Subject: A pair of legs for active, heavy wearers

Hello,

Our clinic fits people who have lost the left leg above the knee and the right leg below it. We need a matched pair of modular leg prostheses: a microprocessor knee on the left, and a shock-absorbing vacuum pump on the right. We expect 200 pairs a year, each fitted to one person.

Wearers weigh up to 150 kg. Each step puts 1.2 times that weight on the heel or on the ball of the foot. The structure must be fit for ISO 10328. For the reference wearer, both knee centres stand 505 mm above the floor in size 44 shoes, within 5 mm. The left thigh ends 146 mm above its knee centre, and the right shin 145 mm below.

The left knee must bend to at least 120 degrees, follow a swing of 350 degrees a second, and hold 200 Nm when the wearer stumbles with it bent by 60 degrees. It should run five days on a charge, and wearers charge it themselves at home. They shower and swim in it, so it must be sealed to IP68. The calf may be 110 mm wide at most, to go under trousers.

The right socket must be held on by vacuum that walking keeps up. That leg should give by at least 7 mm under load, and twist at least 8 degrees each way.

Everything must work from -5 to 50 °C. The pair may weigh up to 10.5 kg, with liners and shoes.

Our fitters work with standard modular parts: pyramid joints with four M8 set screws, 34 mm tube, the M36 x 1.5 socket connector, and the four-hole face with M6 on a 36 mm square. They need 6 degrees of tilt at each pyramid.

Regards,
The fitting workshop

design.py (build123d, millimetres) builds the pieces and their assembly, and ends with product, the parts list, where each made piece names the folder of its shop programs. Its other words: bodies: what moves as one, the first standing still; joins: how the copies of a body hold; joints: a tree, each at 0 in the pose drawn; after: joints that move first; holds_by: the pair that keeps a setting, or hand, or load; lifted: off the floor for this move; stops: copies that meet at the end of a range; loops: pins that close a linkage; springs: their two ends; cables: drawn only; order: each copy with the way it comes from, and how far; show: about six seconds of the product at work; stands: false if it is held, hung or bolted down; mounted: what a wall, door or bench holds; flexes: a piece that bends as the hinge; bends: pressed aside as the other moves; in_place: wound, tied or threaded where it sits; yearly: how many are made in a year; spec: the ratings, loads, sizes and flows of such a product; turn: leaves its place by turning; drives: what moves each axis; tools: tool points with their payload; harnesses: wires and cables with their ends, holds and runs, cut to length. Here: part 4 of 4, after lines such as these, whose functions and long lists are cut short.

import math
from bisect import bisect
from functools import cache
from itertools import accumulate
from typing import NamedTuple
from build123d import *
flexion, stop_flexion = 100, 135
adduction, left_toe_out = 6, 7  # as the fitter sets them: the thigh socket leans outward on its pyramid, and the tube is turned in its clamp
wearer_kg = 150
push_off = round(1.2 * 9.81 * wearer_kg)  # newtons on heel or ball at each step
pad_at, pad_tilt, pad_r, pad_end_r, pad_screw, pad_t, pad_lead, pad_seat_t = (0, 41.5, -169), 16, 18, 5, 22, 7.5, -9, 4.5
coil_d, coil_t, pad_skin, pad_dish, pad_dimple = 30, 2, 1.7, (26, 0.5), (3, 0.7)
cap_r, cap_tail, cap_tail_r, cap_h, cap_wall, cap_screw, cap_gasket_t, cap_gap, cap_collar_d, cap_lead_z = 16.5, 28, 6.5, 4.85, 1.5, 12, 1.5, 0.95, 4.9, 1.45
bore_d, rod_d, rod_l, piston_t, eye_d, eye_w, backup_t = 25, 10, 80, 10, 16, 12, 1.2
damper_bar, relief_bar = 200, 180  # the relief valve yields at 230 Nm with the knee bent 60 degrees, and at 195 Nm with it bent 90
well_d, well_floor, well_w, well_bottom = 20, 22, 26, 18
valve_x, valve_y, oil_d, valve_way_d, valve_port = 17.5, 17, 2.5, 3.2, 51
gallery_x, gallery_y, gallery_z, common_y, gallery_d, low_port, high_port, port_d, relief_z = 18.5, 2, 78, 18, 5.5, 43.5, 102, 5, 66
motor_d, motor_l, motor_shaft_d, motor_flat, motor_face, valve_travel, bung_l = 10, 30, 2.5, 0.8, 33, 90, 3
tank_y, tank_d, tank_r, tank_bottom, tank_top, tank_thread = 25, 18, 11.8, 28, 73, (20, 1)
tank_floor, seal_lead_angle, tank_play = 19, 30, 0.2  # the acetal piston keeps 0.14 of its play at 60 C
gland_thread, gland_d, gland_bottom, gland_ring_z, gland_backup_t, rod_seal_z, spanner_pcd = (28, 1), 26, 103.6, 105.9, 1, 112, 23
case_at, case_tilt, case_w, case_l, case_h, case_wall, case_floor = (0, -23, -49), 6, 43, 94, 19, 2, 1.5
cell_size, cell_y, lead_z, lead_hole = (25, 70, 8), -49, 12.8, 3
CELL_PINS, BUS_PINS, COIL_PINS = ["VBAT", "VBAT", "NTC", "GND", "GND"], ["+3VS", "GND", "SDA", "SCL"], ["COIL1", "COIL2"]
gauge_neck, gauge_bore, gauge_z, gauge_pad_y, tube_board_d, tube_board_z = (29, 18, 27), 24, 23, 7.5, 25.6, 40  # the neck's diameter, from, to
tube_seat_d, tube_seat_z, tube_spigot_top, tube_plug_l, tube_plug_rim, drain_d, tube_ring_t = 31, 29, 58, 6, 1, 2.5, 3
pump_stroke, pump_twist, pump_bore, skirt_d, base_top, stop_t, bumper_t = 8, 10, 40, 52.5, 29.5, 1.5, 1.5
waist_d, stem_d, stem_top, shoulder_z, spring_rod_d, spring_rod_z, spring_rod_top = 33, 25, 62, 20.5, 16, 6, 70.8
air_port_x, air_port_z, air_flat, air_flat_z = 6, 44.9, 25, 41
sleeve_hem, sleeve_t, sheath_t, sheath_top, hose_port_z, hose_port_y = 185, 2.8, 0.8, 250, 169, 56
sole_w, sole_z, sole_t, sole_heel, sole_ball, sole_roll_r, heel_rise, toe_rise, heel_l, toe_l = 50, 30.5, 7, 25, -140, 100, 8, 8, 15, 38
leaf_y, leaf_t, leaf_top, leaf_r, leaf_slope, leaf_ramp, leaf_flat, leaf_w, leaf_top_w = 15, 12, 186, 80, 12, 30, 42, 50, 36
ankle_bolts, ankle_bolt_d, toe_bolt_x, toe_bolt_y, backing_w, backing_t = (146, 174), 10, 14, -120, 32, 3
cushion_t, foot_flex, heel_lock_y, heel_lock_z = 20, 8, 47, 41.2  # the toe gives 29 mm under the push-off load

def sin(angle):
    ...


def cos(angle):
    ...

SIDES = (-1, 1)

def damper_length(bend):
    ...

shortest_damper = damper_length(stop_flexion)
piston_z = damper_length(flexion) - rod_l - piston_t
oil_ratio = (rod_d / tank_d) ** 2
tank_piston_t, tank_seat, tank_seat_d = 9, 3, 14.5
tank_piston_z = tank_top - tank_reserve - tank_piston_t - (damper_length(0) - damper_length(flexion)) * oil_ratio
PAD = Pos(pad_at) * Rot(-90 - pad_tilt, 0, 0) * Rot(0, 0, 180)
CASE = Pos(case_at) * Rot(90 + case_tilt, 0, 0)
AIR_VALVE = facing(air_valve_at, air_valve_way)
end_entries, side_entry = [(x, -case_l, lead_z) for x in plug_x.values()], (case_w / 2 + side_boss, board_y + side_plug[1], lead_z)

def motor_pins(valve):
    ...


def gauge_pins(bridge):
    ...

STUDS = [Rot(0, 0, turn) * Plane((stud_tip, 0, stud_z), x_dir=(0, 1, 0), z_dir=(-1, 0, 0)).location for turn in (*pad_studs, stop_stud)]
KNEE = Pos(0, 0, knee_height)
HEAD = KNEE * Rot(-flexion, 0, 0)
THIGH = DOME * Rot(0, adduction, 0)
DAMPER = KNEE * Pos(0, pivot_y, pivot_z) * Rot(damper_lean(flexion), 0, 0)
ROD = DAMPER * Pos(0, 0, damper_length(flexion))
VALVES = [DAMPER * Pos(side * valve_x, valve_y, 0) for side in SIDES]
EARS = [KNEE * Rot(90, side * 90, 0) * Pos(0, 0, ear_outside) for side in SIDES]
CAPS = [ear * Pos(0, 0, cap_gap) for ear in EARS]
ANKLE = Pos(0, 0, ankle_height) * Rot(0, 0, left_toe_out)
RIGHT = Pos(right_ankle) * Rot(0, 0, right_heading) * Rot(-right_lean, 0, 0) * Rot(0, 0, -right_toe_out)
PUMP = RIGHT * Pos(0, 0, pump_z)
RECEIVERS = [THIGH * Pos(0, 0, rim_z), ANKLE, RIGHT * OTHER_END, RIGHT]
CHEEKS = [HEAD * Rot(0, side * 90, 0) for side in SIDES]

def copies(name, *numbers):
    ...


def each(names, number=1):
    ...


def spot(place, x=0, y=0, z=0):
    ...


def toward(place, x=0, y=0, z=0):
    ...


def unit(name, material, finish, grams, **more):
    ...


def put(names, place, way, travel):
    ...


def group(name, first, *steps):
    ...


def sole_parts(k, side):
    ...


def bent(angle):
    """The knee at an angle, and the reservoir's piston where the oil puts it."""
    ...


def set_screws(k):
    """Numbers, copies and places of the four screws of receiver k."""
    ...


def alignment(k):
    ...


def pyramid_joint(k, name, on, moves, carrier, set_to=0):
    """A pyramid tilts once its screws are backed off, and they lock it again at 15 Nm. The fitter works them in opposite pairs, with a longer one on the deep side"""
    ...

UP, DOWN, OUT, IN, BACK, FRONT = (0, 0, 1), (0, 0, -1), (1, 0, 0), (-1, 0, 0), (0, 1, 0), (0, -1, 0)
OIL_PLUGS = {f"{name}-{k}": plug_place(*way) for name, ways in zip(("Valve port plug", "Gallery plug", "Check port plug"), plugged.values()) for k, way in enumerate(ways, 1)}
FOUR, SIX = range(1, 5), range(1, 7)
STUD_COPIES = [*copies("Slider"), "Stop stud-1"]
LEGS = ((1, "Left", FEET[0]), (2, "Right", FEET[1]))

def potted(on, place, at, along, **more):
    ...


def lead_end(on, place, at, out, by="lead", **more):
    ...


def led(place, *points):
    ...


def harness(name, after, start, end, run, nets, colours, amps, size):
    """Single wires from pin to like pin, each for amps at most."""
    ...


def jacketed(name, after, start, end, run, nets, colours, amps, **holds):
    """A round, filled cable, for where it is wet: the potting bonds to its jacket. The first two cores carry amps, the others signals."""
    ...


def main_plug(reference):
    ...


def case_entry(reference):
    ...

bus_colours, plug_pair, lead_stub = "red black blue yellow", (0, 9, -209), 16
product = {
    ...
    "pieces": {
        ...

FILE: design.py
        "Sole leaf": unit(f"glass-epoxy base spring, size 28, for {wearer_kg} kg to ISO 10328", "glass-fibre epoxy laminate", "#b98d33 plastic", 160),
        "Thigh liner": unit("transfemoral silicone liner, size 45", "silicone", "grey rubber", 355),
        "Shin liner": unit("transtibial silicone cushion liner, size 32", "silicone", "grey rubber", 370),
        "Sealing sleeve": unit("knee sealing sleeve for vacuum sockets, size 3", "silicone", "#262428 rubber", 370),
        "Wick sheath": unit("knitted wick sheath", "fabric", "white fabric", 15),
        **{name: piece for _, side, _ in LEGS for name, piece in {
            f"{side} sock": unit("polyethylene knit foot sock", "fabric", "black fabric", 15),
            f"{side} shoe": unit(f"{side.lower()} sneaker, size 44", "fabric", "#ddd0b4 fabric", 150),
            f"{side} shoe sole": unit(f"{side.lower()} sneaker, size 44", "rubber", "#e4e2e4 rubber", 265)}.items()},
    },
    "bodies": {
        "sockets": ["Thigh socket-1", "Shin socket-1"],
        "head": [*each("Knee head, Knee pyramid, Pyramid screw, Knee cap, Axle, Axle screw, Magnet cup, Angle magnet"),
                 *(copy for name in ("Axle seal", "Thrust washer", "Face seal", "Rod bush") for copy in copies(name))],
        "shin": [*each("Frame, Extension pad, Flexion stop, Damper pin, Tube clamp, Pivot cap, Sensor cap, Angle board, Electronics case, Battery, Main board, Case gasket, Case lid, "
                       "Grommet, Charging pad, Charging coil, Charger magnet, Protector inner shell, Protector outer shell, Sensor tube, Tube receiver, Tube board, Tube plug, Tube ring"),
                 *(copy for name in ("Needle bearing", "Pin cap", "Stop screw", "Cap gasket", "Angle board screw", "Pad screw", "Strain gauge") for copy in copies(name)),
                 *(copy for name in ("Cap screw", "Case screw", "Board screw", "Lid screw") for copy in copies(name, *FOUR)),
                 *copies("Tube clamp screw"), *copies("Protector screw")],
        "damper": [*each("Damper body, Damper bush, Reservoir spring, Reservoir cap, Extension spring, Gland, Gland seal, Gland back-up ring, Rod seal, Rod back-up ring, Wiper, Relief valve, "
                         "Fill washer, Fill screw"), *OIL_PLUGS,
                   *(copy for name in ("Oil check valve", "Snap ring", "Valve sleeve", "Motor can", "Can seal", "Can screw", "Gearmotor", "Motor screw", "Motor grommet") for copy in copies(name))],
        "rod": [*each("Piston rod, Crank pin, Piston, Piston seal"), *copies("Piston back-up ring")],
        "flexion core": each("Valve core, Core seal, Coupler, Coupler screw, Gearmotor shaft", 1),
        "extension core": each("Valve core, Core seal, Coupler, Coupler screw, Gearmotor shaft", 2),
        "reservoir piston": each("Reservoir piston, Reservoir seal"),
        "pump shaft": [*each("Pump shaft, Adjuster, Pump piston, Pump piston seal, Pump pyramid, Stop stud, Twist stop"), *copies("Shaft clamp screw"), *copies("Slider")],
        "double receiver": ["Double receiver-1"],
        **{f"{side.lower()} foot": [*each("Pyramid, Foot connector, Backing plate", k), *copies("Ankle bolt", 2 * k - 1, 2 * k)] for k, side, _ in LEGS},
        **{f"{side.lower()} sole": [f"Upper leaf-{k}", *sole_parts(k, side)] for k, side, _ in LEGS},
        **{f"screw {n}": [copy] for k in range(len(RECEIVERS)) for n, copy, _ in set_screws(k)},
    },
    # Every metal thread is set with threadlocker, which seals it; only the threads that stay shut for good are listed
    "joins": [
        *([f"{a}-1", f"{b}-1", how] for a, b, how in (
            ("Anchor", "Thigh socket", "glue"), ("Anchor cap", "Thigh socket", "glue"), ("Socket air valve", "Thigh socket", "glue"), ("Knee pyramid", "Knee head", "press"),
            ("Knee cap", "Knee head", "glue"), ("Crank pin", "Piston rod", "press"), ("Magnet cup", "Axle", "glue"), ("Angle magnet", "Magnet cup", "glue"),
            ("Extension pad", "Frame", "glue"), ("Anchor plate", "Thigh socket", "glue"), ("Anchor pad", "Anchor plate", "glue"), ("Tube clamp", "Frame", "clamp"), ("Frame", "Sensor tube", "clamp"),
            ("Battery", "Electronics case", "glue"), ("Charging coil", "Charging pad", "glue"), ("Charger magnet", "Charging pad", "glue"), ("Grommet", "Frame", "press"),
            ("Damper bush", "Damper body", "press"), ("Relief valve", "Damper body", "press"), ("Wiper", "Gland", "press"), ("Tube receiver", "Sensor tube", "glue"),
            ("Tube board", "Tube receiver", "glue"), ("Shaft bush", "Pump base", "press"), ("Stem bush", "Pump cap", "press"), ("Bumper", "Stop ring", "glue"),
            ("Hose elbow", "Shin socket", "glue"), ("Four-hole plate", "Shin socket", "glue"), ("Distal pad", "Four-hole plate", "glue"), ("Attachment block", "Shin socket", "glue"), ("Thigh liner", "Thigh socket", "press"),
            ("Piston", "Piston rod", "glue"), ("Pump shaft", "Pump pyramid", "clamp"), ("Tube plug", "Tube receiver", "glue"), ("Shaft scraper", "Pump base", "press"),
            ("Protector inner shell", "Protector outer shell", "press"))),
        ["Bumper-2", "Pump cap-1", "glue"],
        *([*each("Pyramid, Foot connector", k), "press"] for k in (1, 2)),
        *([copy, "Pump shaft-1", "press"] for copy in STUD_COPIES), ["Twist stop-1", "Stop stud-1", "press"],
        *([copy, "Pump base-1", "glue"] for copy in copies("Torsion pad", *FOUR)),
        *([f"Heel cushion-{n}", f"Sole leaf-{(n + 1) // 2}", "glue"] for n in FOUR),
        *([copy, on, how] for name, on, how in (("Needle bearing", "Frame-1", "press"), ("Rod bush", "Knee head-1", "press"), ("Oil check valve", "Damper body-1", "press"),
                                                ("Valve sleeve", "Damper body-1", "press"), ("Strain gauge", "Tube receiver-1", "glue"))
          for copy in copies(name)),
        *([copy, "Damper body-1", "press"] for copy in OIL_PLUGS),
        *([*each("Motor grommet, Motor can", k), "press"] for k in (1, 2)),
    ],
    "joints": [
        *pyramid_joint(0, "knee", "sockets", "head", "sockets", adduction),
        {"name": "knee", "type": "hinge", "on": "head", "moves": "shin", "at": spot(KNEE), "axis": OUT, "range": [-flexion, stop_flexion - flexion], "holds_by": "load", "lifted": True},
        {"name": "damper swing", "type": "hinge", "on": "shin", "moves": "damper", "at": spot(DAMPER), "axis": OUT},
        {"name": "damper stroke", "type": "slide", "on": "damper", "moves": "rod", "at": spot(DAMPER, z=rod_seal_z), "axis": toward(DAMPER, z=1)},
        *({"name": f"{way} valve", "type": "hinge", "on": "damper", "moves": f"{way} core", "at": spot(valve, z=valve_port), "axis": toward(valve, z=1), "range": [0, valve_travel]}
          for way, valve in zip(("flexion", "extension"), VALVES)),
        {"name": "reservoir", "type": "slide", "on": "damper", "moves": "reservoir piston", "at": spot(DAMPER, 0, tank_y, tank_piston_z), "axis": toward(DAMPER, z=1),
         "range": [(length - damper_length(flexion)) * oil_ratio for length in (shortest_damper, damper_length(0))], "holds_by": "load"},  # the oil that the rod displaces moves it
        {"name": "pump", "type": "turn-slide", "on": "sockets", "moves": "pump shaft", "at": spot(PUMP), "axis": toward(PUMP, z=1),
         "range": {"slide": [0, pump_stroke], "turn": [-pump_twist, pump_twist]}, "holds_by": "load", "lifted": True},
        *pyramid_joint(1, "left foot", "shin", "left foot", "shin"),
        *pyramid_joint(2, "pump", "pump shaft", "double receiver", "double receiver"),
        *pyramid_joint(3, "right foot", "double receiver", "right foot", "double receiver"),
        # A foot bends along both its leaves and in its cushions
        *({"name": f"{side.lower()} foot flex", "type": "hinge", "on": f"{side.lower()} foot", "moves": f"{side.lower()} sole", "flexes": f"Upper leaf-{k}",
           "at": spot(foot, 0, leaf_y + leaf_t / 2, ankle_bolts[0] - 13), "axis": toward(foot, x=1), "range": [-foot_flex, foot_flex], "lifted": True} for k, side, foot in LEGS),
    ],
    "loops": [{"between": ["rod", "head"], "at": spot(ROD), "axis": OUT}],
    "stops": [{"joint": "knee", "at": -flexion, "between": ["Knee head-1", "Extension pad-1"]},
              {"joint": "knee", "at": stop_flexion - flexion, "between": ["Knee head-1", "Flexion stop-1"]},
              {"joint": "pump.slide", "at": 0, "between": ["Pump piston-1", "Bumper-1"]},
              {"joint": "pump.slide", "at": pump_stroke, "between": ["Pump piston-1", "Bumper-2"]},
              *({"joint": f"{way} valve", "at": at, "between": each("Valve core, Valve sleeve", k)} for k, way in ((1, "flexion"), (2, "extension")) for at in (0, valve_travel)),
              *({"joint": "pump.turn", "at": side * pump_twist, "between": ["Twist stop-1", "Pump base-1"]} for side in SIDES)],
    "springs": [{"copy": "Extension spring-1", "from": ["damper", spot(DAMPER, z=well_floor)], "to": ["rod", spot(DAMPER, z=piston_z)]},
                {"copy": "Reservoir spring-1", "from": ["damper", spot(DAMPER, 0, tank_y, tank_floor)], "to": ["reservoir piston", spot(DAMPER, 0, tank_y, tank_piston_z + tank_seat)]},
                {"copy": "Elastomer rod-1", "from": ["sockets", spot(PUMP, z=spring_rod_top)], "to": ["pump shaft", spot(PUMP, z=spring_rod_z)]}],
    "bends": [[f"Torsion pad-{n}", f"Slider-{(n + 1) // 2}"] for n in FOUR],
    "drives": [{"joint": f"{way} valve", "by": each("Gearmotor, Gearmotor shaft", k), "rated": 0.02, "peak": 0.05, "speed": 1100} for k, way in ((1, "flexion"), (2, "extension"))],
    # Rails, all on the main board:
    #   RECT  about 5 V, 0.3 A, from the charging coil (coil lead, J6) in the Qi receiver U5, which charges the cell, tells the charger what to send and stops it when full or hot
    #   VSYS  3.7 V, 1.1 A at the peak, from the cell through a 1.25 A fuse (cell lead, BT1, two contacts a pole); it feeds the motor driver U2 and the regulator
    #   +3V3  3.3 V, 0.12 A at the peak, from the 0.5 A regulator; it feeds processor, motion sensor, beeper and vibrator
    #   +3VS  3.3 V, 37 mA, from +3V3 through Q2, which is off while the knee rests; it feeds the motors' sine-cosine encoders, angle board and tube board
    # Flexion motor and encoder: U2 outputs 3 and 4, J3. Extension motor and encoder: U2 outputs 1 and 2, J4. A motor takes 0.2 A at its rated torque; U2 limits it to 0.5 A, its peak torque.
    # Angle board: I2C, J2. Strain gauges: amplifier and 24-bit converter on the tube board, I2C, J5.
    # There is no stop button: before the cell is flat, the processor turns the valves to a safe setting.
    "harnesses": [
        harness("Cell lead", "Board screw-4", main_plug("BT1"), lead_end("Battery-1", KNEE * CASE, (0, cell_y + cell_size[1] / 2, case_floor + 3), BACK, pitch=1),
                [19, *led(KNEE * CASE, (0, -6, 8.7))], CELL_PINS, "red red white black black", 0.6, "AWG28"),
        *(jacketed(f"{way} motor lead", "Board screw-4", main_plug(plug), lead_end(f"Gearmotor-{k}", valve, (0, 0, motor_face - motor_l), DOWN, "mould"),
                   [lead_stub, "entry", 90, *led(KNEE, (side * 13.6, -22, -158), (side * 13, -13, -173), (side * 14, 3, -181), (side * 16.5, 17, -175))],
                   motor_pins(way[0]), "orange brown red black green white", 0.25, entry=case_entry(plug))
          for k, way, plug, side, valve in zip((1, 2), ("Flexion", "Extension"), ("J3", "J4"), SIDES, VALVES)),
        jacketed("Angle lead", "Angle board screw-2", main_plug("J2"), {"board": "Angle board-1", "ref": "J1"},
                 [5.5, "entry", 70, *led(KNEE, (32, -29, -76), (35.5, -17, -70), (35, -4, -55)), "tail", 10], BUS_PINS, bus_colours, 0.02,
                 entry=potted("Electronics case-1", KNEE * CASE, (case_w / 2, *side_entry[1:]), OUT),
                 tail=potted("Sensor cap-1", CAPS[1], (0, cap_wall / 2 - cap_tail - cap_tail_r, cap_lead_z), BACK, after="Sensor cap-1")),
        jacketed("Coil lead", "@charging pad", main_plug("J6"), lead_end("Charging coil-1", KNEE * PAD, (0, pad_lead, pad_t - pad_skin - coil_t), DOWN, "mould"),
                 [lead_stub, "entry", 95, *led(KNEE, (-6, -21, -159), (-9, -5, -173), (-7, 16, -173), (0, 34, -176))], COIL_PINS, "violet grey", 0.35, entry=case_entry("J6")),
        jacketed("Knee lead", "@tube", main_plug("J5"), lead_end("Sensor tube-1", KNEE, plug_pair, DOWN, "M5 4", mates="Tube lead.b"),
                 [lead_stub, "entry", 130, *led(KNEE, (2, -20, -161), (-5, -9, -185), (-7, -8, -232), (-3.5, 0.5, -243))], BUS_PINS, bus_colours, 0.01, entry=case_entry("J5")),
        jacketed("Tube lead", "Tube board-1", {"board": "Tube board-1", "ref": "J1"}, lead_end("Sensor tube-1", KNEE, plug_pair, UP, "M5 4", mates="Knee lead.b"),
                 [9.5, "plug", 105, *led(KNEE, (5, -6, -220), (7, -8, -186), (3.5, 0.5, -175))], BUS_PINS, bus_colours, 0.01,
                 plug=potted("Tube plug-1", ANKLE, (0, 0, tube_spigot_top - 2), UP, after="Tube plug-1")),
        # The gauges come with their leads, which are soldered to the board outside the receiver and curl up under it.
        *(harness(f"Gauge lead {bridge}", "Strain gauge-2", {"board": "Tube board-1", "ref": pads, "out": DOWN},
                  lead_end(f"Strain gauge-{k}", ANKLE, (0, side * (gauge_bore / 2 - 0.5), gauge_z), (0, -side * 0.6, 0.8), pitch=0.7),
                  [70, *led(ANKLE, *((side * 8 * sin(a), side * 8 * cos(a), gauge_z + 3 + a / 40) for a in range(60, 360, 60)))], gauge_pins(bridge), "red green white black", 0.01, "AWG34")
          for k, bridge, pads, side in ((1, "B", "J2", 1), (2, "A", "J3", -1))),
        {"name": "Vacuum hose", "after": "Plate screw-4",
         "ends": {"a": lead_end("Intake valve-1", PUMP, (-air_port_x, air_flat + 12, air_port_z), BACK, "fitting"),
                  "b": lead_end("Hose elbow-1", RIGHT, (0, hose_port_y + 4, hose_port_z - 8), DOWN, "fitting")},
         "runs": [["a", 53, "b"]], "cables": [{"kind": "PU hose 4x2", "d": 4, "from": "a", "to": "b"}]},
    ],
    # The finished damper is evacuated and filled at its fill screw, until a depth gauge in the reservoir cap's vent shows the reserve.
    "order": [
        *(step for k, valve in zip((1, 2), VALVES) for step in (
            group(f"core {k}", f"Valve core-{k}", put(f"Core seal-{k}", valve, UP, 15)),
            group(f"can {k}", f"Motor can-{k}", put(f"Can seal-{k}", valve, UP, 10)),
            group(f"motor {k}", each("Gearmotor, Gearmotor shaft", k), put(f"Coupler-{k}", valve, UP, 10), put(f"Coupler screw-{k}", valve, BACK, 8)))),
        group("rod", "Gland-1", put("Gland back-up ring-1", DAMPER, DOWN, 8), put("Gland seal-1", DAMPER, DOWN, 8), put("Rod seal-1", DAMPER, UP, 12), put("Rod back-up ring-1", DAMPER, UP, 12), put("Wiper-1", DAMPER, UP, 8),
              put("Piston rod-1", DAMPER, UP, 80), put("Piston-1", DAMPER, DOWN, 15), *(put(copy, DAMPER, DOWN, 10) for copy in ("Piston back-up ring-2", "Piston seal-1", "Piston back-up ring-1"))),
        group("reservoir piston", "Reservoir piston-1", put("Reservoir seal-1", DAMPER, UP, 8)),
        group("head", "Knee head-1", *(put(f"Rod bush-{k}", cheek, UP, 20) for k, cheek in enumerate(CHEEKS, 1)), put("Knee pyramid-1", HEAD, UP, 35), put("Pyramid screw-1", HEAD, FRONT, 20),
              put("Socket receiver-1", HEAD, UP, 20), *alignment(0), put("Knee cap-1", HEAD, FRONT, 10), *(put(copy, cheek, UP, 10) for k, cheek in enumerate(CHEEKS, 1) for copy in each("Axle seal, Thrust washer, Face seal", k))),
        group("damper", "Damper body-1", put("Damper bush-1", DAMPER, OUT, 40), put([*copies("Oil check valve"), "Relief valve-1"], DAMPER, BACK, 35), put(copies("Snap ring"), DAMPER, BACK, 25),
              *(put(copy, place, DOWN, 20) for copy, place in OIL_PLUGS.items()), put(copies("Valve sleeve"), DAMPER, DOWN, 80),
              *(put(f"@{name} {k}", DAMPER, DOWN, 80) for k in (1, 2) for name in ("core", "can")), put(copies("Can screw"), DAMPER, BACK, 20),
              *(put(name, DAMPER, DOWN, 80) for k in (1, 2) for name in (f"@motor {k}", f"Motor grommet-{k}")), put(copies("Motor screw"), DAMPER, BACK, 20),
              put("@reservoir piston", DAMPER, DOWN, 70), put("Reservoir spring-1", DAMPER, DOWN, 70), put("Reservoir cap-1", DAMPER, DOWN, 50),
              put("Extension spring-1", DAMPER, UP, 110), put("@rod", DAMPER, UP, 75), put("Fill washer-1", DAMPER, UP, 70), put("Fill screw-1", DAMPER, UP, 75),
              put("@head", DAMPER, UP, 40), put("Crank pin-1", KNEE, OUT, 50)),
        group("axle", "Axle-1", put("Magnet cup-1", KNEE, OUT, 10), put("Angle magnet-1", KNEE, OUT, 10)),
        group("lid", "Case lid-1", put("Case gasket-1", CASE, DOWN, 8)),
        group("charging pad", "Charging pad-1", put(each("Charging coil, Charger magnet"), PAD, DOWN, 12)),
        group("tube", "Tube receiver-1", put(copies("Strain gauge"), ANKLE, UP, 45), put("Tube board-1", ANKLE, UP, 20), put("Tube plug-1", ANKLE, UP, 10),
              put("Tube ring-1", ANKLE, UP, 45), put("Sensor tube-1", ANKLE, UP, 42)),
        group("knee", "Frame-1", *(put(f"Needle bearing-{k}", ear, UP, 20) for k, ear in zip((1, 2), EARS)), put("Tube clamp-1", KNEE, DOWN, 40), put("Extension pad-1", KNEE, UP, 45),
              put("Flexion stop-1", KNEE, BACK, 80), put(copies("Stop screw"), KNEE, BACK, 80),
              {"put": ["@damper"], "turn": {"at": spot(DAMPER), "axis": IN, "angle": 6}, "path": [[0, 0, 16], [0, 110, 126]]},
              put("Damper pin-1", KNEE, OUT, 70), put("Pin cap-1", KNEE, IN, 15), put("Pin cap-2", KNEE, OUT, 15),
              put("@axle", KNEE, OUT, 70), put("Axle screw-1", HEAD, DOWN, 40),
              put("Electronics case-1", KNEE, FRONT, 30), put(copies("Case screw", *FOUR), CASE, UP, 40), put("Battery-1", CASE, UP, 30), put("Main board-1", CASE, UP, 20),
              put(copies("Board screw", *FOUR), CASE, UP, 20), put("Angle board-1", KNEE, OUT, 10), put(copies("Angle board screw"), KNEE, OUT, 15),
              put("Grommet-1", PAD, UP, 10), put("@charging pad", PAD, UP, 20), put(copies("Pad screw"), PAD, UP, 20),
              put("@tube", KNEE, DOWN, 70), put(copies("Tube clamp screw"), KNEE, OUT, 45),
              *(put(names, ear, UP, 15) for k, ear, cap in zip((1, 2), EARS, each("Pivot cap, Sensor cap")) for names in (f"Cap gasket-{k}", cap, copies("Cap screw", 2 * k - 1, 2 * k))),
              put("@lid", CASE, UP, 10), put(copies("Lid screw", *FOUR), CASE, UP, 15),
              put("Protector inner shell-1", KNEE, IN, 50), put("Protector outer shell-1", KNEE, OUT, 75), put(copies("Protector screw"), KNEE, OUT, 60)),
        *(group(f"{side.lower()} foot", f"Sole leaf-{k}", put(copies("Heel cushion", 2 * k - 1, 2 * k), foot, UP, 20), put(f"Upper leaf-{k}", foot, UP, 50),
                put(copies("Toe bolt", 2 * k - 1, 2 * k), foot, DOWN, 35), *(put(copies(name, 2 * k - 1, 2 * k), foot, UP, 20) for name in ("Toe washer", "Toe nut")), put(f"Foot connector-{k}", foot, FRONT, 30),
                put(f"Pyramid-{k}", foot, UP, 20), put(f"Backing plate-{k}", foot, BACK, 20), put(copies("Ankle bolt", 2 * k - 1, 2 * k), foot, BACK, 35),
                *({"put": [f"{side} {name}-1"], "in_place": "opened"} for name in ("sock", "foot shell")),
                put(f"{side} shoe sole-1", foot, DOWN, 30), {"put": [f"{side} shoe-1"], "in_place": "tied"}) for k, side, foot in LEGS),
        group("pump shaft", "Pump shaft-1", *(put(copy, PUMP * stud, DOWN, 15) for copy, stud in zip(STUD_COPIES, STUDS)), put("Twist stop-1", PUMP * STUDS[-1], DOWN, 10)),
        group("pump cap", "Pump cap-1", put("Stem seal-1", PUMP, DOWN, 45), put("Stem bush-1", PUMP, DOWN, 45), put("Bumper-2", PUMP, DOWN, 40),
              put(each("Intake valve, Exhaust valve"), PUMP, BACK, 15)),
        group("pump", "Pump base-1", put("Shaft bush-1", PUMP, DOWN, 15), put("Shaft scraper-1", PUMP, DOWN, 10), put("@pump shaft", PUMP, UP, 70),
              put(copies("Torsion pad", *FOUR), PUMP, UP, 55), put("Stop ring-1", PUMP, UP, 35),
              put("Bumper-1", PUMP, UP, 35), put("Pump piston-1", PUMP, UP, 30), put("Pump piston seal-1", PUMP, UP, 30), put("@pump cap", PUMP, UP, 50),
              put(copies("Pump screw", *FOUR), PUMP, DOWN, 80), put("Elastomer rod-1", PUMP, DOWN, 110), put("Adjuster-1", PUMP, DOWN, 45),
              put("Pump pyramid-1", PUMP, DOWN, 40), put(copies("Shaft clamp screw"), PUMP, OUT, 40)),
        {"put": each("Thigh socket, Shin socket")},
        put("Anchor-1", THIGH, DOWN, 15), put(copies("Socket spacer", *SIX), THIGH, UP, 270), put("Anchor plate-1", THIGH, UP, 270), put(copies("Anchor screw", *SIX), THIGH, UP, 270),
        put("Anchor pad-1", THIGH, UP, 270), put("Anchor cap-1", THIGH, DOWN, 35), put("Socket air valve-1", THIGH * AIR_VALVE, UP, 20),
        put("@knee", THIGH, DOWN, 60), put("Pinch screw-1", THIGH, OUT, 40), put("@left foot", ANKLE, DOWN, 30), *alignment(1), put("Thigh liner-1", THIGH, UP, 270),
        put("Attachment block-1", RIGHT, DOWN, 45), put("Hose elbow-1", RIGHT, BACK, 25), put("@pump", RIGHT, DOWN, 30),
        put(copies("Block spacer", *FOUR), RIGHT, UP, 240), put("Four-hole plate-1", RIGHT, UP, 240),
        put(copies("Plate screw", *FOUR), RIGHT, UP, 260), put("Distal pad-1", RIGHT, UP, 240), put("Double receiver-1", RIGHT, DOWN, 25), *alignment(2), put("@right foot", RIGHT, DOWN, 30), *alignment(3),
        put("Wick sheath-1", RIGHT, UP, 240), {"put": ["Shin liner-1"], "in_place": "opened"}, {"put": ["Sealing sleeve-1"], "in_place": "opened"},
    ],
    "show": [{"move": {**bent(0), "flexion valve": 0, "extension valve": 40}, "seconds": 1.2},
             {"move": {**bent(15), "flexion valve": 80, "left foot flex": foot_flex, "right foot flex": -foot_flex}, "seconds": 0.7},
             {"move": {**bent(3), "flexion valve": 10, "left foot flex": -foot_flex, "right foot flex": foot_flex, "pump.slide": pump_stroke / 2, "pump.turn": -pump_twist}, "seconds": 0.8},
             {"move": {**bent(60), "extension valve": 0, "left foot flex": 0, "right foot flex": 0, "pump.slide": pump_stroke, "pump.turn": 0}, "seconds": 0.8},
             {"move": {**bent(0), "extension valve": 70, "right foot flex": -foot_flex, "pump.slide": 0, "pump.turn": pump_twist}, "seconds": 0.9},
             {"move": {**bent(stop_flexion), "flexion valve": 60, "extension valve": 0, "right foot flex": 0, "pump.turn": 0}, "seconds": 1.4},
             {"move": bent(flexion), "seconds": 0.6}],
    "stands": False,
    "mounted": ["Thigh socket-1", "Shin socket-1"],  # the wearer's two limbs hold them, and move them apart from each other
    "tools": [{"on": f"Sole leaf-{k}", "at": spot(foot, 0, sole_ball, sole_z), "payload_kg": wearer_kg} for k, _, foot in LEGS],  # the floor pushes the wearer's weight up into these points
    "spec": {"grams": 9300,
             "volts": 3.7, "ip": 68, "run_hours": 120,
             "loads": [*({"on": f"Sole leaf-{k}", "newtons": push_off, "way": toward(foot, z=1), "at": spot(foot, 0, y, sole_z)} for k, _, foot in LEGS for y in (sole_ball, sole_heel)),
                       {"in": "Damper body-1", "bar": damper_bar}],
             "flows": [{"of": "oil", "bar": damper_bar, "in": spot(DAMPER, side * (bore_d / 2 + 1), gallery_y, port), "out": spot(DAMPER, 0, common_y, gallery_z),
                        "open": {f"{way} valve": 0}, "shut": {f"{way} valve": valve_travel}, "bore": 2}
                       for way, side, port in zip(("flexion", "extension"), SIDES, (low_port, high_port))]},
}
